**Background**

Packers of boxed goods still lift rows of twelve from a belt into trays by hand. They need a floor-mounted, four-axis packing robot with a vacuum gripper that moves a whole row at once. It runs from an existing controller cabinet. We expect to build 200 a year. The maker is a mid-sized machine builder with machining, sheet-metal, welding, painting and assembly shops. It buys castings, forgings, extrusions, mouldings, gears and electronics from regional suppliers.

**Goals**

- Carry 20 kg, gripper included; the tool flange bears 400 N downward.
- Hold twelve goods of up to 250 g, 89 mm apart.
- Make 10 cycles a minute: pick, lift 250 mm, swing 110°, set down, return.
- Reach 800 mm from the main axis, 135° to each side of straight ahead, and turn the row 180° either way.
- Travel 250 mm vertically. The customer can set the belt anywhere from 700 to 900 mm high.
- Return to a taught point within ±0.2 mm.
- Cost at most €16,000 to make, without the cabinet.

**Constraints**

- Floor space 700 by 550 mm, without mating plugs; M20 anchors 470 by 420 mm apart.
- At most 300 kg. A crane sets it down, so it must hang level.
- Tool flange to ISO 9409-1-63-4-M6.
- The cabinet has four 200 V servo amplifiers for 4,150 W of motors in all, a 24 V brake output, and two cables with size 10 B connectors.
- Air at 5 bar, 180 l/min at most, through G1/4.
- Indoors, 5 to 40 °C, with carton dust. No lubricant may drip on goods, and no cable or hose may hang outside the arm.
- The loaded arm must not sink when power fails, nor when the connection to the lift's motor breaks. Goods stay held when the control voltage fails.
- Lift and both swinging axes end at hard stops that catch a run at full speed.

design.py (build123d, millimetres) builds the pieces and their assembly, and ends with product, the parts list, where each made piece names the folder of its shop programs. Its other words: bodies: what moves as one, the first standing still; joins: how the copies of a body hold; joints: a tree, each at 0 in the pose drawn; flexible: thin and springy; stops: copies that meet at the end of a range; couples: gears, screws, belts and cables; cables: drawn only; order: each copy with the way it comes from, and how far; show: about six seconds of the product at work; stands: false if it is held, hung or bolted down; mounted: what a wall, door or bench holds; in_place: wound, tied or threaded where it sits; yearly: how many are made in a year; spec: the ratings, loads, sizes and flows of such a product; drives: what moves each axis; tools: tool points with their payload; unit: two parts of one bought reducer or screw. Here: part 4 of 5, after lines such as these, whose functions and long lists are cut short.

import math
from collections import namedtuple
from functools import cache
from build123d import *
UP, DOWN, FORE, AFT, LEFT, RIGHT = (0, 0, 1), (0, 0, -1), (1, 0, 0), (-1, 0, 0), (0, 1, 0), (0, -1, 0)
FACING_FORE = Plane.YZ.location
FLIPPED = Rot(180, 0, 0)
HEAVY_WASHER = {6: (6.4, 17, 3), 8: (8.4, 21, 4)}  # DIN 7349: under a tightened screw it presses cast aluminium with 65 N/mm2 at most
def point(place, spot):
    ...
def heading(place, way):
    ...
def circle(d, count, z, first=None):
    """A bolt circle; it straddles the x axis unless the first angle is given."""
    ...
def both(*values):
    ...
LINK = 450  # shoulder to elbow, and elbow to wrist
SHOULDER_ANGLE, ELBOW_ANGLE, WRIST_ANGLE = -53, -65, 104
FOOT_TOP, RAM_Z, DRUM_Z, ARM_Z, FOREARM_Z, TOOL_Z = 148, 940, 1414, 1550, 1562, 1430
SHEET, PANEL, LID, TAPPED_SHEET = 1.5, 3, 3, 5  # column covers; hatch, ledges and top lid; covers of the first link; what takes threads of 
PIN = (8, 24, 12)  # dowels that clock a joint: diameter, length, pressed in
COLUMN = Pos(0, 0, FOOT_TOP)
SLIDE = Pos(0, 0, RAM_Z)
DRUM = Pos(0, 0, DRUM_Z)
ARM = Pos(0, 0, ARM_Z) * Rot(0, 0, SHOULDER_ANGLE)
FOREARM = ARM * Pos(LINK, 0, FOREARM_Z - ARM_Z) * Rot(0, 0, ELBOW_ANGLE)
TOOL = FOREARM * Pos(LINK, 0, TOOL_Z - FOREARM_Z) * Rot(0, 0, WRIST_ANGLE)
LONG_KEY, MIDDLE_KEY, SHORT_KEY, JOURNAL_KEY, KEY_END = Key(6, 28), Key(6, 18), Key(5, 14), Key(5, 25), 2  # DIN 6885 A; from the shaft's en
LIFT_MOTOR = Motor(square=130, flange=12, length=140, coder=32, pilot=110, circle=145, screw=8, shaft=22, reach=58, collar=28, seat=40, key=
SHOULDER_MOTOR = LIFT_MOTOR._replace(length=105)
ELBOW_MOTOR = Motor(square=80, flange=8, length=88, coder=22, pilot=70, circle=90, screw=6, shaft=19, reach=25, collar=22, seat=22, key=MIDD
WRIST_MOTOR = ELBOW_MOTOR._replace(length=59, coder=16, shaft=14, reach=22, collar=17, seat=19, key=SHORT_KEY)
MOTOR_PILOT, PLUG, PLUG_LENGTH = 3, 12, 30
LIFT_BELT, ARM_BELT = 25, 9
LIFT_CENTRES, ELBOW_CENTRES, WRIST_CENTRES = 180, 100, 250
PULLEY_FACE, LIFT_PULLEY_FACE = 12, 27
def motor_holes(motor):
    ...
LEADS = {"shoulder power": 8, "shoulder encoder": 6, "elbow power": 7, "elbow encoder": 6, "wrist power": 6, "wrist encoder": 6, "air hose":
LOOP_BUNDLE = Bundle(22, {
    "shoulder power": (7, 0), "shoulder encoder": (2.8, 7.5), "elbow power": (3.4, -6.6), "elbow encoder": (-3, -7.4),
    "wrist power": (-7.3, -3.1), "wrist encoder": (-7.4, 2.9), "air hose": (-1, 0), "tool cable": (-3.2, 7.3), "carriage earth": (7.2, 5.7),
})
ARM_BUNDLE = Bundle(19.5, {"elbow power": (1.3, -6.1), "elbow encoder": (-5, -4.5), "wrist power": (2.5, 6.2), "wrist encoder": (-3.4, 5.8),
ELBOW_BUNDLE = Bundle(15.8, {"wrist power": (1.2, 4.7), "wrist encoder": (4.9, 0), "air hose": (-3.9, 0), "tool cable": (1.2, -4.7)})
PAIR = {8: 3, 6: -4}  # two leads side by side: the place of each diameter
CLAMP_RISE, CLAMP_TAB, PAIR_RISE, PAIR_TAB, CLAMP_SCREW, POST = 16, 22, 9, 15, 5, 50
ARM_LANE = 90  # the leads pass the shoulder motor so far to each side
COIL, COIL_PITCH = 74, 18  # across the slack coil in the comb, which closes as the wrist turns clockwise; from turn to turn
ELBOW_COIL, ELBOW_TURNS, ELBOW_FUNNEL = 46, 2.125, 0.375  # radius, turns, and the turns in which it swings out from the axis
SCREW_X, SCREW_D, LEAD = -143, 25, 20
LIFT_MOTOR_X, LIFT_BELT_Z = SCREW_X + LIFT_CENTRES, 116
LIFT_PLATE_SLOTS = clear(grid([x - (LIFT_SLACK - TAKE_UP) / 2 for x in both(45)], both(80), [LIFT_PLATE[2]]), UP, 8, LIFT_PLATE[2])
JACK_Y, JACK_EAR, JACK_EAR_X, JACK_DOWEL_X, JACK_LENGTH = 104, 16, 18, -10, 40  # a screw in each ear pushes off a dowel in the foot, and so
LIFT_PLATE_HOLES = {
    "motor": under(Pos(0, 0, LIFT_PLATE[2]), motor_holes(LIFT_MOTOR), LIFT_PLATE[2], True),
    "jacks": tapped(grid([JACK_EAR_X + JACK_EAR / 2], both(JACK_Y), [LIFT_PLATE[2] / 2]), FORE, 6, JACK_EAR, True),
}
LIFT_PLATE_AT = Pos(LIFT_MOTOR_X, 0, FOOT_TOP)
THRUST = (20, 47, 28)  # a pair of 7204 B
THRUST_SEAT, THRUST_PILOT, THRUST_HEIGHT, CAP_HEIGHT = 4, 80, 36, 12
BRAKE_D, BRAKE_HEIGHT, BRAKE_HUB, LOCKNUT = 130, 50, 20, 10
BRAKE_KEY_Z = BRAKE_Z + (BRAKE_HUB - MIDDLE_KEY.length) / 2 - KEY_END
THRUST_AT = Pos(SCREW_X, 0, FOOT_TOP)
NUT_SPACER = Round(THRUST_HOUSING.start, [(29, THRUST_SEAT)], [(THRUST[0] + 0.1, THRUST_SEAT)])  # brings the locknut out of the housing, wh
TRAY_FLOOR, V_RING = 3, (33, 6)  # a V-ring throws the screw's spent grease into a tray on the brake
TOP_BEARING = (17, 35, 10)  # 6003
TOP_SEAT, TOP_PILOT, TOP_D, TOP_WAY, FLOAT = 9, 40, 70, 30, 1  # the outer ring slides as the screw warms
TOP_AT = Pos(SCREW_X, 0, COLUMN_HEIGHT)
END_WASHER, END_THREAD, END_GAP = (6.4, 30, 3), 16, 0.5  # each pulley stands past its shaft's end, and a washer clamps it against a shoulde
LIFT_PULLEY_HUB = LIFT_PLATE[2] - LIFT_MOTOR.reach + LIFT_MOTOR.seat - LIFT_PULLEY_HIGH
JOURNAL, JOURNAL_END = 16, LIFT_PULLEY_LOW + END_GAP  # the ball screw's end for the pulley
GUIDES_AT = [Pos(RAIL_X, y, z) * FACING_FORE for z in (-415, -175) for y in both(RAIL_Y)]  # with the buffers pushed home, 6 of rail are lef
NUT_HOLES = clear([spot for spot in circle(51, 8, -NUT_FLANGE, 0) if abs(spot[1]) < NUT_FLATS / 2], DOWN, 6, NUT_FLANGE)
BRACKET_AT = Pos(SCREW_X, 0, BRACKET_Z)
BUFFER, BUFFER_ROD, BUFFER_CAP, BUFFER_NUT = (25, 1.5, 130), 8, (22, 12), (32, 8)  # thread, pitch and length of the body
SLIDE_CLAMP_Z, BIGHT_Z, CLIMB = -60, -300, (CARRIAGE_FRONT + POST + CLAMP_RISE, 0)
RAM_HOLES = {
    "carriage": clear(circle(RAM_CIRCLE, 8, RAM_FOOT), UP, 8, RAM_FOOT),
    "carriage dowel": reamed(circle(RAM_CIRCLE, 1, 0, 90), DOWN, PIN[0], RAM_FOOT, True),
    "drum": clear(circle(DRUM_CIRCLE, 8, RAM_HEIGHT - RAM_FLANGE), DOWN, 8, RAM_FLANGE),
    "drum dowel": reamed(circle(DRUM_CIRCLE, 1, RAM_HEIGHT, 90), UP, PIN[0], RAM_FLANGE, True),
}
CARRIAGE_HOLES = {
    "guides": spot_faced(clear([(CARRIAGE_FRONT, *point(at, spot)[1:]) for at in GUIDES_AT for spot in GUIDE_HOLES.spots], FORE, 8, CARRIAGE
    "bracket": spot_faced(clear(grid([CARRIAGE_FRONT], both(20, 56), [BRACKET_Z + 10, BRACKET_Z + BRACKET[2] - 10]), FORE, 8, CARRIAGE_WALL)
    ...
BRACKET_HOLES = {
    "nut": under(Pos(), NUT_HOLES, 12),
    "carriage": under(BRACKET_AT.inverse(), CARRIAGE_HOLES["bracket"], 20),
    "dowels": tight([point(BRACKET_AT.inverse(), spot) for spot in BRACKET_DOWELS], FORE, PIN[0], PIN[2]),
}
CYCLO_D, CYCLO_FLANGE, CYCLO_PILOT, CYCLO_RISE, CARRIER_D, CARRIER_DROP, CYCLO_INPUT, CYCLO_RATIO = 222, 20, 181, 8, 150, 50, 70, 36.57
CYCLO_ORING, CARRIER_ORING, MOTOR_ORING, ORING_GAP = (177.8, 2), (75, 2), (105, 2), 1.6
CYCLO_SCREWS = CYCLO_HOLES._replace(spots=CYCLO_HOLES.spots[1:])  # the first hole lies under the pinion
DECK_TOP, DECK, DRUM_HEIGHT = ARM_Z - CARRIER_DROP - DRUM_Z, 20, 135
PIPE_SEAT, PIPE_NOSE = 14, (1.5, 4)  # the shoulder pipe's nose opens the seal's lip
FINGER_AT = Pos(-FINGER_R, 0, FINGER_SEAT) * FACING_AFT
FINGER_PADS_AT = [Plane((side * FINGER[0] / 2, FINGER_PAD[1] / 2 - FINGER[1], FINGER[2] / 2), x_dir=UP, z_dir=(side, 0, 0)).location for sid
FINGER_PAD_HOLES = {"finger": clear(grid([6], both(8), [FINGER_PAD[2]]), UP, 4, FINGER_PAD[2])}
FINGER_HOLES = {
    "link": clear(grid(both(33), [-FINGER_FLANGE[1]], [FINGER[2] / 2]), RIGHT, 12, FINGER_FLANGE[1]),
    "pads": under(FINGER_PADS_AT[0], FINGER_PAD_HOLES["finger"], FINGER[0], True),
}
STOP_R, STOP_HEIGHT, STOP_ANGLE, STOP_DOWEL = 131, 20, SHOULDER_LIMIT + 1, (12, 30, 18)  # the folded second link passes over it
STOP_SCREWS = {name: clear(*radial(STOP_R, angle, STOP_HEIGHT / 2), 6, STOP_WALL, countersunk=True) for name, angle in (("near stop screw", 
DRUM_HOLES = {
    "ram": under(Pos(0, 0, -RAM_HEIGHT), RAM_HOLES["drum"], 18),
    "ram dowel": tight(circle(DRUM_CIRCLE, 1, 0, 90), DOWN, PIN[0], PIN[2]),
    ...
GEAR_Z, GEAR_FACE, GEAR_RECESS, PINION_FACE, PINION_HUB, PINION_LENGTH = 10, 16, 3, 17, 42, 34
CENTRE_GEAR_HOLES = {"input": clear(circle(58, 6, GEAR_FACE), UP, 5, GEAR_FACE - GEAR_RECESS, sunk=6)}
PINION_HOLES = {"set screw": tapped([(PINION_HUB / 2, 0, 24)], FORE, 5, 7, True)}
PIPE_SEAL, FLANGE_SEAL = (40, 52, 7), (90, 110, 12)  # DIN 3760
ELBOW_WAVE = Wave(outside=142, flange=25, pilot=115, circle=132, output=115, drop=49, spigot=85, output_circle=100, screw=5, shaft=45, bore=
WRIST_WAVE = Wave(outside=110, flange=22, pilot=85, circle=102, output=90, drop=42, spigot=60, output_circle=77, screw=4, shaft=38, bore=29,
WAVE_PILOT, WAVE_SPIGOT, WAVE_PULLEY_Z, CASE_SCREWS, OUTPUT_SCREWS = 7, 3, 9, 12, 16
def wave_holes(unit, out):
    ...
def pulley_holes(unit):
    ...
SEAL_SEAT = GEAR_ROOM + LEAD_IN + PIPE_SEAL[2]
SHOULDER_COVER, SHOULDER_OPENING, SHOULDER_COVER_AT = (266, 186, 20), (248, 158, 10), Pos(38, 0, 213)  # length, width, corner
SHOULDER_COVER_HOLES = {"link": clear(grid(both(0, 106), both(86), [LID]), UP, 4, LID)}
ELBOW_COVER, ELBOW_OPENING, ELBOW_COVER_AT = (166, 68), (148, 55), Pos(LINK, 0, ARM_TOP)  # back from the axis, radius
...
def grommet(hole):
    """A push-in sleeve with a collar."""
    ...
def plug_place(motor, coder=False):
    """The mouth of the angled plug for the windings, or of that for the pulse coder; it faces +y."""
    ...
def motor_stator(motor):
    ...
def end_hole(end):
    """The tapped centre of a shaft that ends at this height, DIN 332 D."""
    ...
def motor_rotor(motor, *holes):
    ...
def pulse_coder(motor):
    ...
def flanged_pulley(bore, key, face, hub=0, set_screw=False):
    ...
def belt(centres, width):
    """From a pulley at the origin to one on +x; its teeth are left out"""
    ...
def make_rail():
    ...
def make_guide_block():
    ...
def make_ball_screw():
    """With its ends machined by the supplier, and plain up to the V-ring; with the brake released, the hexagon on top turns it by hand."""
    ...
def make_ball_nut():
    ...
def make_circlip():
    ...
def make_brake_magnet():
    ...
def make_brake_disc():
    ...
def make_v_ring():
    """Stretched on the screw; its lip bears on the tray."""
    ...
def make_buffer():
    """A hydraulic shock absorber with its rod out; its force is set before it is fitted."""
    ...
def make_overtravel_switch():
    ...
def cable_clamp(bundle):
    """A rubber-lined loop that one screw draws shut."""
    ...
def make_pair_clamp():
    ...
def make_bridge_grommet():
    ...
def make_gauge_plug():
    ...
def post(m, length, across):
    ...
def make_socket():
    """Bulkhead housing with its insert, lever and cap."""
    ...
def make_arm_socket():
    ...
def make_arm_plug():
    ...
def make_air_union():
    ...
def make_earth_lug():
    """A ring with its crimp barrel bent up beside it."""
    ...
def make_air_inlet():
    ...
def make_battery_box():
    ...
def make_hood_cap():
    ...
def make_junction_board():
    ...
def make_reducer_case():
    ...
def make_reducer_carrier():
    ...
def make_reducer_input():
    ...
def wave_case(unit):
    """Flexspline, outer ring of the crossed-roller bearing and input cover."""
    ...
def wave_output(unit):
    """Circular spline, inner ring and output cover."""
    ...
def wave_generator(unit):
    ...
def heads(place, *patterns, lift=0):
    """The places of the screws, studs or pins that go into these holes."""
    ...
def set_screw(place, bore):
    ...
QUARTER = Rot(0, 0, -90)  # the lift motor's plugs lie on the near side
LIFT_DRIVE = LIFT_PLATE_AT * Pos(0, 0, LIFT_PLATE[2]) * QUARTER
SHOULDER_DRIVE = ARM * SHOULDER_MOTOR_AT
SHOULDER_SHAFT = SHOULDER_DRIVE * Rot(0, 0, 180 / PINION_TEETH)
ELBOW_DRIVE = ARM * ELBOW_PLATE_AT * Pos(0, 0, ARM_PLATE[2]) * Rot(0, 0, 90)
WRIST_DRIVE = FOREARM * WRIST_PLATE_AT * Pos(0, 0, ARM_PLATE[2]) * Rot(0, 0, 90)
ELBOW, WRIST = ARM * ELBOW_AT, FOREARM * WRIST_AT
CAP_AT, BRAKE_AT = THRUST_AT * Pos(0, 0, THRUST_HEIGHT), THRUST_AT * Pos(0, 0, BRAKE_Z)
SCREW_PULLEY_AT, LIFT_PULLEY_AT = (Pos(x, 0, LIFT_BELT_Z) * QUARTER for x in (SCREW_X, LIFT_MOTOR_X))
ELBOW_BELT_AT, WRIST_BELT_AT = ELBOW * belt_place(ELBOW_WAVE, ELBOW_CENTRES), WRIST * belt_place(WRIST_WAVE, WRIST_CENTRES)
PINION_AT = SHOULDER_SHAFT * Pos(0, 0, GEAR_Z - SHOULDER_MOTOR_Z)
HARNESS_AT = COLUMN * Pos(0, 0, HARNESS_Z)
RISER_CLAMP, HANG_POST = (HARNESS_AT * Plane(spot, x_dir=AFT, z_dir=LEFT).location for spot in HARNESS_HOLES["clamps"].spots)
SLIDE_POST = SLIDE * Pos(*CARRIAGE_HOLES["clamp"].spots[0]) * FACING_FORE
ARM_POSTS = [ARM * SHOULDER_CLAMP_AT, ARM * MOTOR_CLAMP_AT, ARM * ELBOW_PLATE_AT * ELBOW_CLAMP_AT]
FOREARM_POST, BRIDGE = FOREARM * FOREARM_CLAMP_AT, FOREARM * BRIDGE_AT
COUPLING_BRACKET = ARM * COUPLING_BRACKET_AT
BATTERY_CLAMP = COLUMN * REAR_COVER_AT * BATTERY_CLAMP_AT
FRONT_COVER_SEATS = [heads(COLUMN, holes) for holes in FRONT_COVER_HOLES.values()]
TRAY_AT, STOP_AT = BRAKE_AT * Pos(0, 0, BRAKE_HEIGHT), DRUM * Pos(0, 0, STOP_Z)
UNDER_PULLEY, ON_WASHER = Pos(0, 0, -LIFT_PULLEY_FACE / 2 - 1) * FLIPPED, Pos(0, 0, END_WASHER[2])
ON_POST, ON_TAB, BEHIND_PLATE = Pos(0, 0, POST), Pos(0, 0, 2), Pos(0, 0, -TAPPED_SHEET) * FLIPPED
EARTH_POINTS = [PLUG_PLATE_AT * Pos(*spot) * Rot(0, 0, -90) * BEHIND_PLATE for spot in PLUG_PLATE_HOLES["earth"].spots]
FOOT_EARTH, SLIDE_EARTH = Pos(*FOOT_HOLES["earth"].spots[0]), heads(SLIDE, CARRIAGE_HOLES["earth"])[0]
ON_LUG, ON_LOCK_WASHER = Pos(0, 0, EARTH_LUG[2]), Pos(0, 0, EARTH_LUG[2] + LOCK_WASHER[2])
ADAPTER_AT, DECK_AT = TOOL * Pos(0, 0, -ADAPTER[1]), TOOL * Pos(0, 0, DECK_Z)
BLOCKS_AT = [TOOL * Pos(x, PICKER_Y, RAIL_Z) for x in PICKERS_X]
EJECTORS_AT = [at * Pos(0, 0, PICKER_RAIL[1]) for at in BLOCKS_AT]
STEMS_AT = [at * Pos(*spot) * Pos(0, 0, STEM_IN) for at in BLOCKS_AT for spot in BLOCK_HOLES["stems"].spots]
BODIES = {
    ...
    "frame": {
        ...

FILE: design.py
        "Lift plate screw": heads(LIFT_PLATE_AT, LIFT_PLATE_SLOTS, lift=1.6),
        "Jack dowel": heads(Pos(), FOOT_HOLES["jacks"], lift=-PIN[2]),
        "Jack screw": heads(LIFT_PLATE_AT, LIFT_PLATE_HOLES["jacks"], lift=JACK_DOWEL_X + PIN[0] / 2 + JACK_LENGTH - JACK_EAR_X - JACK_EAR / 2),
        "Lift stator": [LIFT_DRIVE],
        "Lift encoder": [LIFT_DRIVE],
        "Lift motor screw": heads(LIFT_DRIVE, motor_holes(LIFT_MOTOR)),
        "Lift belt": [Pos(SCREW_X, 0, LIFT_BELT_Z)],
        "Buffer": heads(Pos(), FOOT_HOLES["buffers"]) + heads(COLUMN, COLUMN_HOLES["buffers"]),
        "Buffer nut": heads(Pos(), FOOT_HOLES["buffers"]) + [at * FLIPPED for at in heads(COLUMN, COLUMN_HOLES["buffers"], lift=-CROWN)],
        "Overtravel switch": heads(COLUMN, COLUMN_HOLES["switches"]),
        "Board post": heads(COLUMN, COLUMN_HOLES["board"]),
        "Junction board": [COLUMN * BOARD_AT * Pos(0, 0, BOARD_POST)],
        "Board screw": heads(COLUMN * BOARD_AT, BOARD_HOLES, lift=BOARD_POST),
        "Harness bracket": [HARNESS_AT],
        "Harness bracket screw": heads(HARNESS_AT, HARNESS_HOLES["column"]),
        "Clamp post": [HANG_POST],
        "Cable clamp": [RISER_CLAMP, HANG_POST * ON_POST],
        "Clamp screw": [RISER_CLAMP * ON_TAB, HANG_POST * ON_POST * ON_TAB],
        "Connector plate": [PLUG_PLATE_AT],
        "Connector plate screw": heads(PLUG_PLATE_AT, PLUG_PLATE_HOLES["foot"]),
        "Power socket": [PLUG_PLATE_AT * SOCKETS_AT[0]],
        "Signal socket": [PLUG_PLATE_AT * SOCKETS_AT[1]],
        "Socket screw": [p for at in SOCKETS_AT for p in heads(PLUG_PLATE_AT * at, SOCKET_HOLES)],
        "Air inlet": [PLUG_PLATE_AT * AIR_AT],
        "Air inlet nut": [PLUG_PLATE_AT * AIR_AT * BEHIND_PLATE],
        "Earth stud": [at * Pos(0, 0, -TAPPED_SHEET) for at in EARTH_POINTS],
        "Earth lug": [*EARTH_POINTS, FOOT_EARTH],
        "Earth washer": [at * ON_LUG for at in (*EARTH_POINTS, FOOT_EARTH)],
        "Earth nut": [at * ON_LOCK_WASHER for at in EARTH_POINTS],
        "Bonding screw": [FOOT_EARTH * ON_LOCK_WASHER],
        "Harness grommet": [HARNESS_WAY_AT],
        "Lead grommet": [*heads(Pos(), FOOT_HOLES["leads"])[1:], heads(Pos(), FOOT_HOLES["leads"], lift=SOLE)[0]],
        "Floor guard": [GUARD_AT],
        "Floor guard screw": heads(GUARD_AT, GUARD_HOLES["foot"]),
        "Box lid": [BOX_LID_AT],
        "Box lid screw": heads(BOX_LID_AT, BOX_LID_HOLES["foot"]),
        "Belt hatch": [HATCH_AT],
        "Hatch screw": heads(HATCH_AT, HATCH_HOLES["foot"]),
        "Rear cover": [COLUMN * REAR_COVER_AT],
        "Rear cover screw": heads(COLUMN * REAR_COVER_AT, REAR_COVER_HOLES["column"]),
        "Battery box": [COLUMN * REAR_COVER_AT * BATTERY_AT],
        "Battery box screw": heads(COLUMN * REAR_COVER_AT * BATTERY_AT, BATTERY_HOLES),
        "Battery box nut": [at * FLIPPED for at in heads(COLUMN * REAR_COVER_AT, REAR_COVER_HOLES["battery"], lift=-SHEET)],
        "Battery lead clamp": [BATTERY_CLAMP],
        "Battery clamp screw": heads(COLUMN * REAR_COVER_AT, REAR_COVER_HOLES["clamp"]),
        "Battery clamp nut": [BATTERY_CLAMP * ON_TAB],
        "Front cover": [COLUMN],
        "Cover top": [COLUMN * Pos(0, 0, ROOF_Z)],
        "Cover ledge": [COLUMN * at for at in LEDGES_AT],
        "Cover lip": [COLUMN],
        "Front cover washer": [low for low, *_ in FRONT_COVER_SEATS],
        "Front cover screw": [at for low, *rest in FRONT_COVER_SEATS for at in (low * Pos(0, 0, COVER_WASHER[2]), *rest)],
        "Hood": [COLUMN],
        "Hood screw": heads(COLUMN, *HOOD_HOLES.values()),
        "Tongue screw": heads(COLUMN, TONGUE_HOLES),
        "Hood cap": [COLUMN * Pos(SCREW_X, 0, ROOF_Z)],
        "Wiper": [COLUMN * Pos(0, 0, ROOF_Z - WIPER) * Rot(0, 0, turn) for turn in (0, 180)],
    },
    "lift screw": {
        "Ball screw": [THRUST_AT * QUARTER],
        "Thrust bearing inner ring": [THRUST_AT * Pos(0, 0, THRUST_SEAT)],
        "Top bearing inner ring": [COLUMN * TOP_AT * Pos(0, 0, TOP_SEAT)],
        "Circlip": [COLUMN * TOP_AT * Pos(0, 0, TOP_SEAT + TOP_BEARING[2])],
        "Bearing spacer": [THRUST_AT],
        "Nut spacer": [THRUST_AT],
        "Locknut": [THRUST_AT * Pos(0, 0, NUT_SPACER.start - LOCKNUT)],
        "V-ring": [TRAY_AT * Pos(0, 0, TRAY_FLOOR)],
        "Brake disc": [BRAKE_AT * QUARTER],
        "Middle key": [THRUST_AT * QUARTER * key_place(THRUST[0], MIDDLE_KEY, BRAKE_KEY_Z)],
        "Journal key": [THRUST_AT * QUARTER * key_place(JOURNAL, JOURNAL_KEY, JOURNAL_END)],
        "Screw pulley": [SCREW_PULLEY_AT],
        "End washer": [SCREW_PULLEY_AT * UNDER_PULLEY],
        "End screw": [SCREW_PULLEY_AT * UNDER_PULLEY * ON_WASHER],
    },
    "lift rotor": {
        "Lift rotor": [LIFT_DRIVE],
        "Long key": [LIFT_DRIVE * motor_key(LIFT_MOTOR)],
        "Lift motor pulley": [LIFT_PULLEY_AT],
        "End washer": [LIFT_PULLEY_AT * UNDER_PULLEY],
        "End screw": [LIFT_PULLEY_AT * UNDER_PULLEY * ON_WASHER],
    },
    "slide": {
        "Carriage": [SLIDE],
        "Guide block": [SLIDE * at for at in GUIDES_AT],
        "Carriage washer": heads(SLIDE, CARRIAGE_HOLES["guides"], CARRIAGE_HOLES["bracket"]),
        "Guide screw": heads(SLIDE, CARRIAGE_HOLES["guides"], lift=HEAVY_WASHER[8][2]),
        "Nut bracket": [SLIDE * BRACKET_AT],
        "Nut bracket screw": heads(SLIDE, CARRIAGE_HOLES["bracket"], lift=HEAVY_WASHER[8][2]),
        "Bracket dowel": heads(SLIDE * BRACKET_AT, BRACKET_HOLES["dowels"], lift=-PIN[2]),
        "Ball nut": [SLIDE * BRACKET_AT],
        "Ball nut screw": heads(SLIDE * BRACKET_AT, NUT_HOLES),
        "Clamp post": [SLIDE_POST],
        "Cable clamp": [SLIDE_POST * ON_POST],
        "Clamp screw": [SLIDE_POST * ON_POST * ON_TAB],
        "Earth lug": [SLIDE_EARTH],
        "Earth washer": [SLIDE_EARTH * ON_LUG],
        "Bonding screw": [SLIDE_EARTH * ON_LOCK_WASHER],
        "Ram": [SLIDE],
        "Ram screw": heads(SLIDE, RAM_HOLES["carriage"]),
        "Ram dowel": heads(SLIDE, CARRIAGE_HOLES["ram dowel"], lift=-PIN[2]),
        "Drum": [DRUM],
        "Drum screw": heads(SLIDE, RAM_HOLES["drum"]),
        "Drum dowel": heads(DRUM, DRUM_HOLES["ram dowel"], lift=-PIN[2]),
        "Shoulder pipe": [DRUM * Pos(0, 0, DECK_TOP - PIPE_SEAT)],
        "Shoulder stop": [STOP_AT],
        "Shoulder stop screw": heads(STOP_AT, *STOP_SCREWS.values()),
        "Shoulder stop dowel": heads(DRUM, DRUM_HOLES["stop dowel"], lift=-STOP_DOWEL[2]),
        "Grease nipple": heads(DRUM, DRUM_HOLES["grease inlet"]),
        "Reducer carrier": [ARM * Rot(0, 0, -SHOULDER_ANGLE)],
        "Carrier O-ring": [DRUM * Pos(0, 0, DECK_TOP + ORING_GAP / 2)],
        "Carrier screw": heads(DRUM, DRUM_HOLES["carrier"]),
    },
    "first link": {
        "First link": [ARM],
        "Reducer case": [ARM],
        "Reducer screw": heads(ARM, CYCLO_SCREWS),
        "Reducer O-ring": [ARM * Pos(0, 0, CYCLO_RISE / 2)],
        "Motor O-ring": [SHOULDER_DRIVE * Pos(0, 0, -MOTOR_PILOT - ORING_GAP / 2)],
        "Pipe seal": [ARM * Pos(0, 0, SEAL_SEAT) * FLIPPED],
        "Stop finger": [ARM * FINGER_AT],
        "Stop finger screw": heads(ARM * FINGER_AT, FINGER_HOLES["link"]),
        "Finger pad": [ARM * FINGER_AT * at for at in FINGER_PADS_AT],
        "Finger pad screw": [p for at in FINGER_PADS_AT for p in heads(ARM * FINGER_AT * at, FINGER_PAD_HOLES["finger"])],
        "Elbow bumper": [ARM * BUMPER_AT],
        "Bumper screw": heads(ARM * BUMPER_AT, BUMPER_HOLES["link"]),
        "Gauge plug": heads(ARM, ARM_HOLES["gauge"]),
        "Lashing screw": heads(ARM, ARM_HOLES["lashing"]),
        "Coupling bracket": [COUPLING_BRACKET],
        "Coupling bracket screw": heads(COUPLING_BRACKET, COUPLING_BRACKET_HOLES["link"]),
        **{name: [COUPLING_BRACKET * COUPLINGS_AT[lead]] for lead, socket in COUPLINGS.items() for name in (socket, socket.replace("socket", "plug"))},
        "Coupling nut": [COUPLING_BRACKET * at * Pos(0, 0, PANEL) for at in COUPLINGS_AT.values()],
        "Grease plug": heads(ARM, ARM_HOLES["grease outlet"]),
        "Shoulder stator": [SHOULDER_DRIVE],
        "Shoulder encoder": [SHOULDER_DRIVE],
        "Shoulder motor screw": heads(SHOULDER_DRIVE, motor_holes(SHOULDER_MOTOR)),
        "Shoulder cover": [ARM * SHOULDER_COVER_AT],
        "Shoulder cover screw": heads(ARM * SHOULDER_COVER_AT, SHOULDER_COVER_HOLES["link"]),
        "Arm motor plate": [ARM * ELBOW_PLATE_AT],
        "Elbow plate washer": heads(ARM * ELBOW_PLATE_AT, ARM_PLATE_SLOTS),
        "Elbow plate screw": heads(ARM * ELBOW_PLATE_AT, ARM_PLATE_SLOTS, lift=1),
        "Elbow stator": [ELBOW_DRIVE],
        "Elbow encoder": [ELBOW_DRIVE],
        "Elbow motor screw": heads(ELBOW_DRIVE, motor_holes(ELBOW_MOTOR)),
        "Elbow belt": [ELBOW_BELT_AT],
        "Elbow flexspline": [ELBOW],
        "Elbow unit screw": heads(ELBOW, wave_holes(ELBOW_WAVE, DOWN)),
        "Elbow ring": [ELBOW],
        "Elbow ring screw": heads(ELBOW, RING_HOLES["link"]),
        "Ring dowel": heads(ELBOW, RING_HOLES["dowel"], lift=-PIN[2]),
        "Elbow cover": [ARM * ELBOW_COVER_AT],
        "Elbow cover screw": heads(ARM * ELBOW_COVER_AT, ELBOW_COVER_HOLES["link"]),
        "Clamp post": ARM_POSTS,
        "Arm cable clamp": [ARM_POSTS[0] * ON_POST],
        "Pair clamp": [ARM_POSTS[1] * ON_POST],
        "Small cable clamp": [ARM_POSTS[2] * ON_POST],
        "Clamp screw": [at * ON_POST * ON_TAB for at in ARM_POSTS],
    },
    "shoulder input": {
        "Reducer input": [ARM],
        "Centre gear": [ARM * Pos(0, 0, GEAR_Z)],
        "Centre gear screw": heads(ARM * Pos(0, 0, GEAR_Z), CENTRE_GEAR_HOLES["input"]),
    },
    "shoulder rotor": {
        "Shoulder rotor": [SHOULDER_SHAFT],
        "Long key": [SHOULDER_SHAFT * motor_key(SHOULDER_MOTOR)],
        "Pinion": [PINION_AT],
        "Pinion set screw": heads(PINION_AT, PINION_HOLES["set screw"], lift=0.5),
    },
    "elbow input": {
        "Elbow wave generator": [ELBOW],
        "Elbow pulley": [ELBOW * Pos(0, 0, WAVE_PULLEY_Z)],
        "Elbow pulley screw": heads(ELBOW * Pos(0, 0, WAVE_PULLEY_Z), pulley_holes(ELBOW_WAVE)["shaft"]),
    },
    "elbow rotor": {
        "Elbow rotor": [ELBOW_DRIVE],
        "Middle key": [ELBOW_DRIVE * motor_key(ELBOW_MOTOR)],
        "Elbow motor pulley": [ELBOW_BELT_AT * Rot(0, 0, 90)],
        "Pulley set screw": set_screw(ELBOW_BELT_AT * Rot(0, 0, 90), ELBOW_MOTOR.shaft),
    },
    "second link": {
        "Second link": [FOREARM],
        "Elbow circular spline": [ELBOW * Rot(0, 0, ELBOW_ANGLE)],
        "Elbow hub": [FOREARM],
        "Elbow hub screw": heads(FOREARM, HUB_HOLES["unit"]),
        "Elbow pipe": [FOREARM * Pos(0, 0, HUB_HEIGHT - WAVE_SPIGOT - PIPE_SEAT)],
        "Hub dowel": heads(FOREARM, HUB_HOLES["dowel"], lift=-PIN[2]),
        "Second link washer": heads(FOREARM, FOREARM_HOLES["hub"]),
        "Second link screw": heads(FOREARM, FOREARM_HOLES["hub"], lift=HEAVY_WASHER[6][2]),
        "Gauge plug": [FOREARM * Pos(*RING_GAUGE, -FOREARM_ROOF) * FLIPPED, *heads(FOREARM, FOREARM_HOLES["wrist gauge"])],
        "Arm motor plate": [FOREARM * WRIST_PLATE_AT],
        "Wrist plate washer": heads(FOREARM * WRIST_PLATE_AT, ARM_PLATE_SLOTS),
        "Wrist plate screw": heads(FOREARM * WRIST_PLATE_AT, ARM_PLATE_SLOTS, lift=1),
        "Wrist stator": [WRIST_DRIVE],
        "Wrist encoder": [WRIST_DRIVE],
        "Wrist motor screw": heads(WRIST_DRIVE, motor_holes(WRIST_MOTOR)),
        "Wrist belt": [WRIST_BELT_AT],
        "Wrist flexspline": [WRIST],
        "Wrist unit screw": heads(WRIST, wave_holes(WRIST_WAVE, UP)),
        "Wrist housing": [FOREARM * WRIST_HOUSING_AT],
        "Wrist housing screw": heads(FOREARM * WRIST_HOUSING_AT, WRIST_HOUSING_HOLES["link"]),
        "Flange seal": [FOREARM * WRIST_HOUSING_AT * Pos(0, 0, -WRIST_RING)],
        "Wrist cover": [FOREARM * WRIST_COVER_AT],
        "Wrist cover screw": heads(FOREARM * WRIST_COVER_AT, WRIST_COVER_HOLES["link"]),
        "Belly cover": [FOREARM * BELLY_COVER_AT],
        "Belly cover screw": heads(FOREARM * BELLY_COVER_AT, BELLY_COVER_HOLES["link"]),
        "Wrist bridge": [BRIDGE],
        "Bridge screw": heads(BRIDGE, BRIDGE_HOLES["link"]),
        "Bridge grommet": [BRIDGE * Pos(0, 0, BRIDGE_Z)],
        "Clamp post": [FOREARM_POST],
        "Small cable clamp": [FOREARM_POST * ON_POST],
        "Pair clamp": [BRIDGE * BRIDGE_CLAMP_AT],
        "Clamp screw": [FOREARM_POST * ON_POST * ON_TAB, BRIDGE * BRIDGE_CLAMP_AT * ON_TAB],
    },
    "wrist input": {
        "Wrist wave generator": [WRIST],
        "Wrist pulley": [WRIST * Pos(0, 0, WAVE_PULLEY_Z)],
        "Wrist pulley screw": heads(WRIST * Pos(0, 0, WAVE_PULLEY_Z), pulley_holes(WRIST_WAVE)["shaft"]),
    },
    "wrist rotor": {
        "Wrist rotor": [WRIST_DRIVE],
        "Short key": [WRIST_DRIVE * motor_key(WRIST_MOTOR)],
        "Wrist motor pulley": [WRIST_BELT_AT * Rot(0, 0, -90)],
        "Pulley set screw": set_screw(WRIST_BELT_AT * Rot(0, 0, -90), WRIST_MOTOR.shaft),
    },

    "comb": {
        "Tool flange": [TOOL],
        "Wrist circular spline": [WRIST * Rot(0, 0, WRIST_ANGLE)],
        "Tool flange screw": heads(TOOL, FLANGE_HOLES["unit"]),
        "Tool plate": [TOOL],
        "Tool plate screw": heads(TOOL, TOOL_PLATE_HOLES["flange"]),
        "Wrist pipe": [TOOL * Pos(0, 0, FLANGE_HEIGHT - WAVE_SPIGOT - PIPE_SEAT)],
        "Tool dowel": heads(TOOL, TOOL_PLATE_HOLES["dowel"], lift=3 - TOOL_PLATE_HEIGHT),
        "Centring ring": [TOOL],
        "Hose grommet": [TOOL],
        "Tool adapter": [ADAPTER_AT],
        "Adapter screw": heads(ADAPTER_AT, ADAPTER_HOLES["flange"]),
        "Comb spacer": [ADAPTER_AT * Pos(x, 0, -SPACER[1]) for x in both(SPACER_X)],
        "Spacer screw": heads(ADAPTER_AT, ADAPTER_HOLES["spacers"]),
        "Comb deck": [DECK_AT],
        "Deck screw": heads(DECK_AT, COMB_DECK_HOLES["spacers"]),
        "Valve": [TOOL * VALVE_AT],
        "Valve screw": heads(TOOL * VALVE_AT, VALVE_HOLES),
        "Comb web": [TOOL * Pos(x - WEB / 2, 0, RAIL_Z + WEB_SILL) * FACING_FORE for x in both(WEB_X)],
        "Comb side": [TOOL * at for at in SIDES_AT],
        "Side screw": [p for at in SIDES_AT for p in heads(TOOL * at, SIDE_HOLES["deck"], SIDE_HOLES["webs"])],
        "Picker rail": [TOOL * Pos(0, 0, RAIL_Z)],
        "Picker rail screw": [p for at in SIDES_AT for p in heads(TOOL * at, SIDE_HOLES["rail"])],
        "Picker block": BLOCKS_AT,
        "Gallery plug": [p for at in BLOCKS_AT for p in heads(at, BLOCK_HOLES["plug"])],
        "Ejector": EJECTORS_AT,
        "Ejector screw": [p for at in EJECTORS_AT for p in heads(at, EJECTOR_HOLES)],
        "Stem": STEMS_AT,
        "Stem nut": [at * Pos(0, 0, -STEM_IN - STEM_NUT) for at in STEMS_AT],
        "Cup fitting": [at * Pos(0, 0, -STEM_LENGTH) for at in STEMS_AT],
        "Cup": [at * Pos(0, 0, -STEM_LENGTH - CUP_NECK) for at in STEMS_AT],
    },
}

SCREWS = {
    ("ISO4762", 12, 50): ["Lifting lug screw"],
    ("ISO4762", 12, 40): ["Stop finger screw"],
    ("ISO4762", 12, 35): ["Column screw"],
    ("ISO4762", 8, 40): ["Thrust housing screw", "Nut bracket screw"],
    ("ISO4762", 8, 35): ["Carrier screw", "Reducer screw", "Ram screw"],
    ("ISO4762", 8, 30): ["Rail screw", "Guide screw", "Drum screw"],
    ("ISO4762", 8, 25): ["Lift plate screw", "Shoulder motor screw"],
    ("ISO4762", 8, 20): ["Lift motor screw"],
    ("ISO4762", 8, 16): ["Hatch screw"],
    ("ISO4762", 8, 12): ["Lashing screw"],
    ("ISO4762", 6, 60): ["Brake screw"],
    ("ISO4762", 6, 55): ["Elbow ring screw"],
    ("ISO4762", 6, 35): ["Bumper screw"],
    ("ISO4762", 6, 30): ["Second link screw"],
    ("ISO4762", 6, 20): ["Ball nut screw", "Adapter screw", "Deck screw"],
    ("ISO4762", 6, 16): ["Thrust cap screw", "End screw"],
    ("ISO4762", 6, 14): ["Elbow motor screw", "Wrist motor screw"],
    ("ISO4762", 5, 55): ["Valve screw"],
    ("ISO4762", 5, 35): ["Elbow unit screw", "Top housing screw"],
    ("ISO4762", 5, 20): ["Elbow hub screw", "Spacer screw"],
    ("ISO4762", 5, 16): ["Centre gear screw", "Elbow plate screw", "Wrist plate screw"],
    ("ISO4762", 5, 12): ["Connector plate screw", "Tool plate screw"],
    ("ISO4762", 5, 10): ["Bridge screw", "Coupling bracket screw", "Bonding screw"],
    ("ISO4762", 5, 8): ["Clamp screw"],
    ("ISO4762", 4, 35): ["Ejector screw"],
    ("ISO4762", 4, 30): ["Wrist unit screw", "Tool flange screw"],
    ("ISO4762", 4, 10): ["Socket screw"],
    ("ISO4762", 3, 16): ["Battery box screw"],
    ("ISO4762", 3, 10): ["Elbow pulley screw", "Wrist pulley screw"],
    ("ISO4762", 3, 6): ["Board screw"],
    ("ISO7380", 5, 12): ["Elbow cover screw"],
    ("ISO7380", 5, 10): ["Rear cover screw", "Front cover screw", "Hood screw", "Box lid screw", "Floor guard screw", "Battery clamp screw"],
    ("ISO7380", 4, 20): ["Finger pad screw"],
    ("ISO7380", 4, 10): ["Shoulder cover screw", "Wrist cover screw", "Belly cover screw"],
    ("ISO7380", 4, 6): ["Tongue screw"],
    ("ISO10642", 6, 30): ["Shoulder stop screw"],
    ("ISO10642", 5, 16): ["Wrist housing screw", "Side screw"],
    ("ISO10642", 5, 12): ["Harness bracket screw"],
    ("ISO10642", 4, 16): ["Picker rail screw"],
    ("ISO4026", 8, 8): ["Grease plug"],
    ("ISO4026", 6, JACK_LENGTH): ["Jack screw"],
    ("ISO4026", 6, 6): ["Gallery plug"],
    ("ISO4026", 5, 8): ["Pinion set screw"],
    ("ISO4026", 4, 8): ["Pulley set screw"],
}
SCREW_SIZE = {name: size for size, names in SCREWS.items() for name in names}


def places(name):
    return [place for pieces in BODIES.values() for place in pieces.get(name, [])]


def placed(name, piece):
    return [place * piece for place in places(name)]


def screws(name):
    return placed(name, screw(*SCREW_SIZE[name]))


def make_grease_nipple():
    """The flush type, which the folded second link clears."""
    with BuildPart() as nipple:
        extrude(hexagon(12), 3)
        extrude(disc(10), -6)
        extrude(disc(8, Pos(0, 0, 3) * FLIPPED), 2, taper=55, mode=Mode.SUBTRACT)
    return nipple.part


# ================================================================ Harness


def lay(body, place, corners, radius, side=(0, 0)):
    """Points of a cable along straights and arcs; side is its place in the bundle that follows these corners."""
    corners = [Vector(c) for c in corners]
    ways = [(b - a).normalized() for a, b in zip(corners, corners[1:])]
    across = (Vector(LEFT) - ways[0] * ways[0].Y).normalized() if abs(ways[0].Y) < 0.9 else Vector(FORE)
    shift = across * side[0] + ways[0].cross(across) * side[1]
    spots = [(corners[0] + shift, ways[0])]
    for k, (corner, before, after) in enumerate(zip(corners[1:], ways, ways[1:])):
        r, angle, axis = radius[k] if isinstance(radius, list) else radius, before.get_angle(after), Axis((0, 0, 0), before.cross(after))
        outward = before.cross(axis.direction) * r
        centre = corner - before * r * math.tan(math.radians(angle / 2)) - outward
        spots += [(centre + (outward + shift).rotate(axis, angle * t), before.rotate(axis, angle * t)) for t in ((0, 0.5, 1) if angle > 50 else (0, 1))]
        shift = shift.rotate(axis, angle)
    spots.append((corners[-1] + shift, ways[-1]))
    return [[body, point(place, spot), heading(place, way)] for spot, way in spots]


def terminal(socket, x, y):
    """A contact on the back of a socket, and a point straight behind it."""
    return [point(PLUG_PLATE_AT * socket, (x, y, -SOCKET_DEPTH - back)) for back in (0, 50)]


def plug(drive, motor, coder, frame=Pos()):
    return point(frame.inverse() * drive, plug_place(motor, coder))


def to_the_carriage(name, start):
    """From the connector plate through the foot, over the bracket's two clamps, and in a hanging loop to the carriage's clamp.

    The bight sinks by half the lift's travel, which leaves it 130 above the motor; it is drawn on the slide
    """
    rise, arch, bight = tuple(HARNESS_WAY_AT.position)[:2], HARNESS_AT.position.Z + 45, RAM_Z + BIGHT_Z
    corners = [(-150, -130, 58), (*rise, 58), (*rise, arch), (*HANG, arch), (*HANG, bight), (*CLIMB, bight), (*CLIMB, RAM_Z + SLIDE_CLAMP_Z + 7)]
    loop = lay("frame", Pos(), corners, [45, 35, 35, 66, 66], LOOP_BUNDLE.leads[name])
    return lay("frame", Pos(), start, 0) + loop[:-7] + [["slide", *rest] for _, *rest in loop[-7:]]


def up_the_ram(name, start):
    side = LOOP_BUNDLE.leads[name]
    return [
        *to_the_carriage(name, start),
        *lay("slide", SLIDE, [(*CLIMB, 30), (*CLIMB, 50), (0, 0, 170), (0, 0, 200)], 100, side),
        *lay("first link", ARM, [(0, 0, -90), (0, 0, 10)], 0, side),
    ]


def into_the_arm(name):
    """Out of the shoulder's pipe and through the clamp."""
    _, y, z = SHOULDER_CLAMP_AT.position + Vector(0, 0, POST + CLAMP_RISE)
    return lay("first link", ARM, [(0, -4, 76), (0, -4, z), (0, y - 7, z)], 33, ARM_BUNDLE.leads[name])


def onward(way, place, corners, radius):
    """Leads one cable on from where it leaves its bundle."""
    body, end, _ = way[-1]
    return way + lay(body, place, corners(*point(place.inverse(), end)), radius)[1:]


def coupling_end(name, z):
    return point(COUPLING_BRACKET_AT * COUPLINGS_AT[name], (0, 0, z))


def to_the_coupling(name, start):
    end = coupling_end(name, COUPLING.start)
    return onward(up_the_ram(name, start) + into_the_arm(name), ARM, lambda x, y, z: [(x, y, z), (x, 8 - ARM_LANE, z), (end[0], 8 - ARM_LANE, end[2]), end], 30)


def elbow_coil(side, low):
    """Out of the elbow's pipe in a funnel, then clockwise round the axis and down to the height of the clamp."""
    def middle(turn):
        out, left = min(turn / ELBOW_FUNNEL, 1), ELBOW_TURNS - turn
        z = (low + COIL_PITCH * ELBOW_TURNS) * math.sqrt(1 - (1 - out) ** 2) - COIL_PITCH * turn
        return Vector(circle(2 * ELBOW_COIL * math.sin(out * math.pi / 2), 1, z, 90 + 360 * left)[0])

    def along(curve, turn):
        return (curve(turn + 1e-5) - curve(turn)).normalized()

    def lead(turn):
        way = along(middle, turn)
        across = way.cross(Vector(UP)).normalized()
        return middle(turn) + across * side[0] + way.cross(across) * side[1]

    turns = [0, 1 / 64, 1 / 16, *(k / 8 for k in range(1, round(8 * ELBOW_TURNS) + 1))]
    return [["second link", point(FOREARM, lead(turn)), heading(FOREARM, along(lead, turn))] for turn in turns]


def through_the_elbow(name):
    """From the coupling past both motors to the clamp, down the elbow's pipe, and through the coil to the next clamp."""
    high, low, side = ARM_POSTS[2].position.Z - ARM_Z + POST + CLAMP_RISE, FOREARM_CLAMP_AT.position.Z - POST - CLAMP_RISE, ELBOW_BUNDLE.leads[name]
    start, lane = coupling_end(name, (AIR_UNION if name == "air hose" else COUPLING_PLUG).outside[-1][1]), (ARM_LANE + side[0], high + side[1])
    clamp = [(FOREARM_CLAMP_AT.position.X + x, ELBOW_COIL, low) for x in both(7)]
    return [
        *lay("first link", ARM, [start, (start[0], *lane), (50, *lane)], 28),
        *lay("first link", ARM, [(120, ARM_LANE, high), (200, ARM_LANE, high), (320, 67, high), (LINK - 55, 67, high), (LINK, 0, high), (LINK, 0, 135)], 32, side),
        *elbow_coil(side, low),
        *lay("second link", FOREARM, clamp, 0, (-side[0], -side[1])),
    ]


def lift_lead(coder):
    x, y, z = plug(LIFT_DRIVE, LIFT_MOTOR, coder)
    drop, start = (MOTOR_LEAD_AT[0] + (-6 if coder else 5), MOTOR_LEAD_AT[1]), terminal(SOCKETS_AT[coder], -22, -8)
    return lay("frame", Pos(), [*start, (-50, -40, 40), (*drop, 40), (*drop, z - 70), (drop[0], y, z), (x, y, z)], 22 if coder else 33)


def motor_lead(axis, coder):
    return f"{axis} {('power', 'encoder')[coder]}"


def shoulder_lead(coder):
    (x, y, z), name = plug(SHOULDER_DRIVE, SHOULDER_MOTOR, coder, ARM), motor_lead("shoulder", coder)
    side, clamp = PAIR[LEADS[name]], MOTOR_CLAMP_AT.position.Z + POST + PAIR_RISE
    return up_the_ram(name, terminal(SOCKETS_AT[coder], 22, 8)) + lay("first link", ARM, [(side, 7, 76), (side, 7, clamp), (side, y, clamp), (side, y, z), (x, y, z)], 26)


def elbow_lead(coder):
    (x, y, z), name = plug(ELBOW_DRIVE, ELBOW_MOTOR, coder, ARM), motor_lead("elbow", coder)
    rest = [(165, 4 - ARM_LANE, 110 - 8 * coder), (220, -45 - 10 * coder, 122), (x - 62, y, z - 50), (x - 14, y, z), (x, y, z)]
    return onward(up_the_ram(name, terminal(SOCKETS_AT[coder], 8, 8)) + into_the_arm(name), ARM, lambda *at: [at, (at[0], -ARM_LANE, at[2]), *rest], 26)


def wrist_feed(coder):
    return to_the_coupling(motor_lead("wrist", coder), terminal(SOCKETS_AT[coder], -6, 8))


def wrist_lead(coder):
    x, y, z = plug(WRIST_DRIVE, WRIST_MOTOR, coder, FOREARM)
    return onward(through_the_elbow(motor_lead("wrist", coder)), FOREARM, lambda *at: [at, (at[0] + 22, *at[1:]), (x - 42, y, z), (x, y, z)], 26)


def tool_lead(name):
    """The air hose or the valve's cable: past the wrist motor, over the bridge, down the hollow wrist, and through two slack coils, which take up its turns, into the valve."""
    side, top, port = (PAIR[LEADS[name]], 0), BRIDGE_Z + PANEL + PAIR_RISE, point(VALVE_AT, (0, 6, -VALVE[2]))
    climb = LINK + BRIDGE_WEB - 16
    over = [(168, 52, -72), (255, 52, -72), (315, 0, -72), (climb, 0, -72), (climb, 0, top), (LINK + 4, 0, top), (LINK + 4, 0, -45)]
    turns = [*2 * [(0, 0), (COIL, 0), (COIL, -COIL), (0, -COIL)], port[:2]]
    coils = [(x, y, port[2] - 9 - k * COIL_PITCH / 4) for k, (x, y) in enumerate(turns)]
    return through_the_elbow(name) + lay("second link", FOREARM, over, 26, side) + lay("comb", TOOL, [(0, 0, 4), *coils, port], COIL / 2 - 1, side)


def picker_tube(number):
    x = PICKERS_X[number]
    side, (y, z) = math.copysign(1, x), VALVE_OUTLETS[int(abs(x) // PICKER_PITCH)]
    low = RAIL_Z + PICKER_RAIL[1] + EJECTOR[2] / 2
    outlet = [point(VALVE_AT, (side * (VALVE[0] / 2 + out), y, z)) for out in (6, 40)]
    return lay("comb", TOOL, [*outlet, (x, 4, low), (x, PICKER_Y + EJECTOR[1] / 2 + 8, low)], 15)


def board_end(name):
    return [point(COLUMN * BOARD_AT, (*BOARD_PLUGS[name], BOARD_POST + BOARD[2] + out)) for out in (32, 0)]


def switch_lead(number, name):
    return lay("frame", Pos(), [*(point(places("Overtravel switch")[number], (0, 0, out)) for out in (12, 36)), *board_end(name)], 14)


def battery_lead():
    """It hangs in a loop behind the cover, which can then be set down 500 away."""
    x, y, z = point(COLUMN * REAR_COVER_AT * BATTERY_AT, (BATTERY_WELL[0] / 2, CLAMP_TAB, -SHEET - CLAMP_RISE))
    end, (down, up, bight) = board_end("battery")[1], BATTERY_LOOP
    return lay("frame", Pos(), [(x, y, z), (x, down, z), (x, down, bight), (x + 12, up, bight), (x + 12, up, end[2]), (x + 12, *end[1:]), end], 14)


def board_lead():
    (x, y, _), (end, behind) = COLUMN_HOLES["lead"].spots[0], terminal(SOCKETS_AT[1], 22, -8)
    return lay("frame", Pos(), [end, behind, (x, y, end[2]), (x, y, 260), (x - 18, 12, 420), *board_end("socket")], 20)


def brake_lead():
    x, y = BRAKE_LEAD_AT
    coil = BRAKE_AT.position + Vector(x - SCREW_X, y).normalized() * BRAKE_D / 2 + Vector(0, 0, 35)
    start = terminal(SOCKETS_AT[0], 8, -8)
    return lay("frame", Pos(), [*start, (x, y, start[0][2]), (x, y, coil.Z), coil], 18)


def earth_lug(at, out=SOCKET_DEPTH + 50):
    """The mouth of a lug's barrel, and a point straight before it."""
    return [point(at, LUG_MOUTH), point(at, (*LUG_MOUTH[:2], out))]


def earth_lead():
    return lay("frame", Pos(), [*terminal(SOCKETS_AT[0], -8, -8), *earth_lug(EARTH_POINTS[0])[::-1]], 20)


def foot_bond():
    end, above = earth_lug(FOOT_EARTH, 28)
    rise = (MOTOR_LEAD_AT[0] + 1, above[1])
    return lay("frame", Pos(), [*earth_lug(EARTH_POINTS[2]), (*rise, 28), (*rise, above[2]), above, end], 14)


def carriage_bond():
    end, before = earth_lug(SLIDE_EARTH, POST + CLAMP_RISE)
    loop = to_the_carriage("carriage earth", earth_lug(EARTH_POINTS[1]))
    return onward(loop, Pos(), lambda x, y, z: [(x, y, z), (x, y, z + 14), (*before[:2], z + 14), before, end], 12)


# ================================================================ Assembly

if __name__ == "__main__":
    assembly = Compound(children=[
        *placed("Foot", make_foot()),  # Foot
        *placed("Column", make_column()),  # Column
        *placed("Column dowel", sleeve(0, *DOWEL[:2])),  # Column dowel
        *screws("Column screw"),  # Column screw
        *placed("Lifting lug", make_lifting_lug()),  # Lifting lug
        *screws("Lifting lug screw"),  # Lifting lug screw
        *placed("Rail", make_rail()),  # Rail
        *screws("Rail screw"),  # Rail screw
        *placed("Thrust housing", make_thrust_housing()),  # Thrust housing
        *screws("Thrust housing screw"),  # Thrust housing screw
        *placed("Thrust bearing outer ring", sleeve(32.1, *THRUST[1:])),  # Thrust bearing outer ring
        *placed("Thrust cap", make_thrust_cap()),  # Thrust cap
        *screws("Thrust cap screw"),  # Thrust cap screw
        *placed("Brake magnet", make_brake_magnet()),  # Brake magnet
        *placed("Drip tray", make_drip_tray()),  # Drip tray
        *screws("Brake screw"),  # Brake screw
        *placed("Top housing", make_top_housing()),  # Top housing
        *placed("Top lid", make_top_lid()),  # Top lid
        *screws("Top housing screw"),  # Top housing screw
        *placed("Top bearing outer ring", sleeve(22.9, *TOP_BEARING[1:])),  # Top bearing outer ring
        *placed("Lift motor plate", make_lift_motor_plate()),  # Lift motor plate
        *placed("Lift plate washer", sleeve(8.4, 16, 1.6)),  # Lift plate washer
        *screws("Lift plate screw"),  # Lift plate screw
        *placed("Jack dowel", sleeve(0, *PIN[:2])),  # Jack dowel
        *screws("Jack screw"),  # Jack screw
        *placed("Lift stator", motor_stator(LIFT_MOTOR)),  # Lift stator
        *placed("Lift encoder", pulse_coder(LIFT_MOTOR)),  # Lift encoder
        *screws("Lift motor screw"),  # Lift motor screw
        *placed("Lift belt", belt(LIFT_CENTRES, LIFT_BELT)),  # Lift belt
        *placed("Buffer", make_buffer()),  # Buffer
        *placed("Buffer nut", hexagon_nut(BUFFER[0], *BUFFER_NUT)),  # Buffer nut
        *placed("Overtravel switch", make_overtravel_switch()),  # Overtravel switch
        *placed("Board post", post(3, BOARD_POST, 5.5)),  # Board post
        *placed("Junction board", make_junction_board()),  # Junction board
        *screws("Board screw"),  # Board screw
        *placed("Harness bracket", make_harness_bracket()),  # Harness bracket
        *screws("Harness bracket screw"),  # Harness bracket screw
        *placed("Cable clamp", cable_clamp(LOOP_BUNDLE.d)),  # Cable clamp
        *screws("Clamp screw"),  # Clamp screw
        *placed("Connector plate", make_connector_plate()),  # Connector plate
        *screws("Connector plate screw"),  # Connector plate screw
        *placed("Power socket", make_socket()),  # Power socket
        *placed("Signal socket", make_socket()),  # Signal socket
        *screws("Socket screw"),  # Socket screw
        *placed("Air inlet", make_air_inlet()),  # Air inlet
        *placed("Earth stud", sleeve(0, *EARTH_STUD)),  # Earth stud
        *placed("Earth lug", make_earth_lug()),  # Earth lug
        *placed("Earth washer", sleeve(*LOCK_WASHER)),  # Earth washer
        *placed("Earth nut", hexagon_nut(5, 8, 4.7)),  # Earth nut
        *placed("Air inlet nut", hexagon_nut(16, 24, 8)),  # Air inlet nut
        *screws("Bonding screw"),  # Bonding screw
        *placed("Harness grommet", grommet(HARNESS_WAY)),  # Harness grommet
        *placed("Lead grommet", grommet(LEAD_WAY)),  # Lead grommet
        *placed("Floor guard", make_floor_guard()),  # Floor guard
        *screws("Floor guard screw"),  # Floor guard screw
        *placed("Box lid", make_box_lid()),  # Box lid
        *screws("Box lid screw"),  # Box lid screw
        *placed("Belt hatch", make_belt_hatch()),  # Belt hatch
        *screws("Hatch screw"),  # Hatch screw
        *placed("Rear cover", make_rear_cover()),  # Rear cover
        *screws("Rear cover screw"),  # Rear cover screw
        *placed("Battery box", make_battery_box()),  # Battery box
        *screws("Battery box screw"),  # Battery box screw
        *placed("Battery box nut", hexagon_nut(3, 5.5, 4)),  # Battery box nut
        *placed("Battery lead clamp", cable_clamp(4)),  # Battery lead clamp
        *screws("Battery clamp screw"),  # Battery clamp screw
        *placed("Battery clamp nut", hexagon_nut(5, 8, 4.7)),  # Battery clamp nut
        *placed("Front cover", make_front_cover()),  # Front cover
        *placed("Cover top", make_cover_top()),  # Cover top
        *placed("Cover ledge", make_cover_ledge()),  # Cover ledge
        *placed("Cover lip", make_cover_lip()),  # Cover lip
        *placed("Front cover washer", sleeve(*COVER_WASHER)),  # Front cover washer
        *screws("Front cover screw"),  # Front cover screw
        *placed("Hood", make_hood()),  # Hood
        *screws("Hood screw"),  # Hood screw
        *screws("Tongue screw"),  # Tongue screw
        *placed("Hood cap", make_hood_cap()),  # Hood cap
        *placed("Wiper", make_wiper()),  # Wiper
        *placed("Ball screw", make_ball_screw()),  # Ball screw
        *placed("Thrust bearing inner ring", sleeve(THRUST[0], 32, THRUST[2])),  # Thrust bearing inner ring
        *placed("Top bearing inner ring", sleeve(TOP_BEARING[0], 22.8, TOP_BEARING[2])),  # Top bearing inner ring
        *placed("Locknut", hexagon_nut(THRUST[0], 30, LOCKNUT)),  # Locknut
        *placed("Brake disc", make_brake_disc()),  # Brake disc
        *placed("Bearing spacer", make_bearing_spacer()),  # Bearing spacer
        *placed("Nut spacer", make_nut_spacer()),  # Nut spacer
        *placed("V-ring", make_v_ring()),  # V-ring
        *placed("Circlip", make_circlip()),  # Circlip
        *placed("Long key", parallel_key(LONG_KEY)),  # Long key
        *placed("Middle key", parallel_key(MIDDLE_KEY)),  # Middle key
        *placed("Short key", parallel_key(SHORT_KEY)),  # Short key
        *placed("Journal key", parallel_key(JOURNAL_KEY)),  # Journal key
        *placed("Screw pulley", flanged_pulley(JOURNAL, JOURNAL_KEY, LIFT_PULLEY_FACE)),  # Screw pulley
        *placed("End washer", sleeve(*END_WASHER)),  # End washer
        *screws("End screw"),  # End screw
        *screws("Pulley set screw"),  # Pulley set screw
        *placed("Lift rotor", motor_rotor(LIFT_MOTOR, end_hole(-LIFT_MOTOR.reach))),  # Lift rotor
        *placed("Lift motor pulley", flanged_pulley(LIFT_MOTOR.shaft, LIFT_MOTOR.key, LIFT_PULLEY_FACE, LIFT_PULLEY_HUB)),  # Lift motor pulley
        *placed("Carriage", make_carriage()),  # Carriage
        *placed("Guide block", make_guide_block()),  # Guide block
        *placed("Carriage washer", sleeve(*HEAVY_WASHER[8])),  # Carriage washer
        *screws("Guide screw"),  # Guide screw
        *placed("Nut bracket", make_nut_bracket()),  # Nut bracket
        *screws("Nut bracket screw"),  # Nut bracket screw
        *placed("Bracket dowel", sleeve(0, *PIN[:2])),  # Bracket dowel
        *placed("Ball nut", make_ball_nut()),  # Ball nut
        *screws("Ball nut screw"),  # Ball nut screw
        *placed("Ram", make_ram()),  # Ram
        *screws("Ram screw"),  # Ram screw
        *placed("Ram dowel", sleeve(0, *PIN[:2])),  # Ram dowel
        *placed("Drum", make_drum()),  # Drum
        *screws("Drum screw"),  # Drum screw
        *placed("Drum dowel", sleeve(0, *PIN[:2])),  # Drum dowel
        *placed("Shoulder pipe", make_shoulder_pipe()),  # Shoulder pipe
        *placed("Shoulder stop", make_shoulder_stop()),  # Shoulder stop
        *screws("Shoulder stop screw"),  # Shoulder stop screw
        *placed("Shoulder stop dowel", sleeve(0, *STOP_DOWEL[:2])),  # Shoulder stop dowel
        *placed("Reducer carrier", make_reducer_carrier()),  # Reducer carrier
        *screws("Carrier screw"),  # Carrier screw
        *placed("First link", make_first_link()),  # First link
        *placed("Reducer case", make_reducer_case()),  # Reducer case
        *screws("Reducer screw"),  # Reducer screw
        *placed("Reducer O-ring", o_ring(*CYCLO_ORING)),  # Reducer O-ring
        *placed("Carrier O-ring", o_ring(*CARRIER_ORING)),  # Carrier O-ring
        *placed("Motor O-ring", o_ring(*MOTOR_ORING)),  # Motor O-ring
        *screws("Grease plug"),  # Grease plug
        *placed("Pipe seal", lip_seal(*PIPE_SEAL)),  # Pipe seal
        *placed("Stop finger", make_stop_finger()),  # Stop finger
        *screws("Stop finger screw"),  # Stop finger screw
        *placed("Finger pad", make_finger_pad()),  # Finger pad
        *screws("Finger pad screw"),  # Finger pad screw
        *placed("Elbow bumper", make_elbow_bumper()),  # Elbow bumper
        *screws("Bumper screw"),  # Bumper screw
        *placed("Gauge plug", make_gauge_plug()),  # Gauge plug
        *placed("Arm socket", make_arm_socket()),  # Arm socket
        *placed("Arm plug", make_arm_plug()),  # Arm plug
        *placed("Encoder socket", make_arm_socket()),  # Encoder socket
        *placed("Encoder plug", make_arm_plug()),  # Encoder plug
        *placed("Tool socket", make_arm_socket()),  # Tool socket
        *placed("Tool plug", make_arm_plug()),  # Tool plug
        *placed("Air union", make_air_union()),  # Air union
        *placed("Coupling nut", hexagon_nut(COUPLING_THREAD[0], *COUPLING_NUT)),  # Coupling nut
        *placed("Coupling bracket", make_coupling_bracket()),  # Coupling bracket
        *screws("Coupling bracket screw"),  # Coupling bracket screw
        *screws("Lashing screw"),  # Lashing screw
        *placed("Grease nipple", make_grease_nipple()),  # Grease nipple
        *placed("Shoulder stator", motor_stator(SHOULDER_MOTOR)),  # Shoulder stator
        *placed("Shoulder encoder", pulse_coder(SHOULDER_MOTOR)),  # Shoulder encoder
        *screws("Shoulder motor screw"),  # Shoulder motor screw
        *placed("Shoulder cover", make_shoulder_cover()),  # Shoulder cover
        *screws("Shoulder cover screw"),  # Shoulder cover screw
        *placed("Arm motor plate", make_arm_motor_plate()),  # Arm motor plate
        *placed("Elbow plate washer", sleeve(5.3, 10, 1)),  # Elbow plate washer
        *screws("Elbow plate screw"),  # Elbow plate screw
        *placed("Elbow stator", motor_stator(ELBOW_MOTOR)),  # Elbow stator
        *placed("Elbow encoder", pulse_coder(ELBOW_MOTOR)),  # Elbow encoder
        *screws("Elbow motor screw"),  # Elbow motor screw
        *placed("Elbow belt", belt(ELBOW_CENTRES, ARM_BELT)),  # Elbow belt
        *placed("Elbow flexspline", wave_case(ELBOW_WAVE)),  # Elbow flexspline
        *screws("Elbow unit screw"),  # Elbow unit screw
        *placed("Elbow ring", make_elbow_ring()),  # Elbow ring
        *screws("Elbow ring screw"),  # Elbow ring screw
        *placed("Ring dowel", sleeve(0, *PIN[:2])),  # Ring dowel
        *placed("Elbow cover", make_elbow_cover()),  # Elbow cover
        *screws("Elbow cover screw"),  # Elbow cover screw
        *placed("Clamp post", post(CLAMP_SCREW, POST, 8)),  # Clamp post
        *placed("Arm cable clamp", cable_clamp(ARM_BUNDLE.d)),  # Arm cable clamp
        *placed("Small cable clamp", cable_clamp(ELBOW_BUNDLE.d)),  # Small cable clamp
        *placed("Pair clamp", make_pair_clamp()),  # Pair clamp
        *placed("Reducer input", make_reducer_input()),  # Reducer input
        *placed("Centre gear", make_centre_gear()),  # Centre gear
        *screws("Centre gear screw"),  # Centre gear screw
        *placed("Shoulder rotor", motor_rotor(SHOULDER_MOTOR)),  # Shoulder rotor
        *placed("Pinion", make_pinion()),  # Pinion
        *screws("Pinion set screw"),  # Pinion set screw
        *placed("Elbow wave generator", wave_generator(ELBOW_WAVE)),  # Elbow wave generator
        *placed("Elbow pulley", make_elbow_pulley()),  # Elbow pulley
        *screws("Elbow pulley screw"),  # Elbow pulley screw
        *placed("Elbow rotor", motor_rotor(ELBOW_MOTOR)),  # Elbow rotor
        *placed("Elbow motor pulley", flanged_pulley(ELBOW_MOTOR.shaft, ELBOW_MOTOR.key, PULLEY_FACE, set_screw=True)),  # Elbow motor pulley
        *placed("Second link", make_second_link()),  # Second link
        *placed("Elbow circular spline", wave_output(ELBOW_WAVE)),  # Elbow circular spline
        *placed("Elbow hub", make_elbow_hub()),  # Elbow hub
        *screws("Elbow hub screw"),  # Elbow hub screw
        *placed("Elbow pipe", make_elbow_pipe()),  # Elbow pipe
        *placed("Hub dowel", sleeve(0, *PIN[:2])),  # Hub dowel
        *placed("Second link washer", sleeve(*HEAVY_WASHER[6])),  # Second link washer
        *screws("Second link screw"),  # Second link screw
        *placed("Wrist bridge", make_wrist_bridge()),  # Wrist bridge
        *screws("Bridge screw"),  # Bridge screw
        *placed("Bridge grommet", make_bridge_grommet()),  # Bridge grommet
        *placed("Wrist plate washer", sleeve(5.3, 10, 1)),  # Wrist plate washer
        *screws("Wrist plate screw"),  # Wrist plate screw
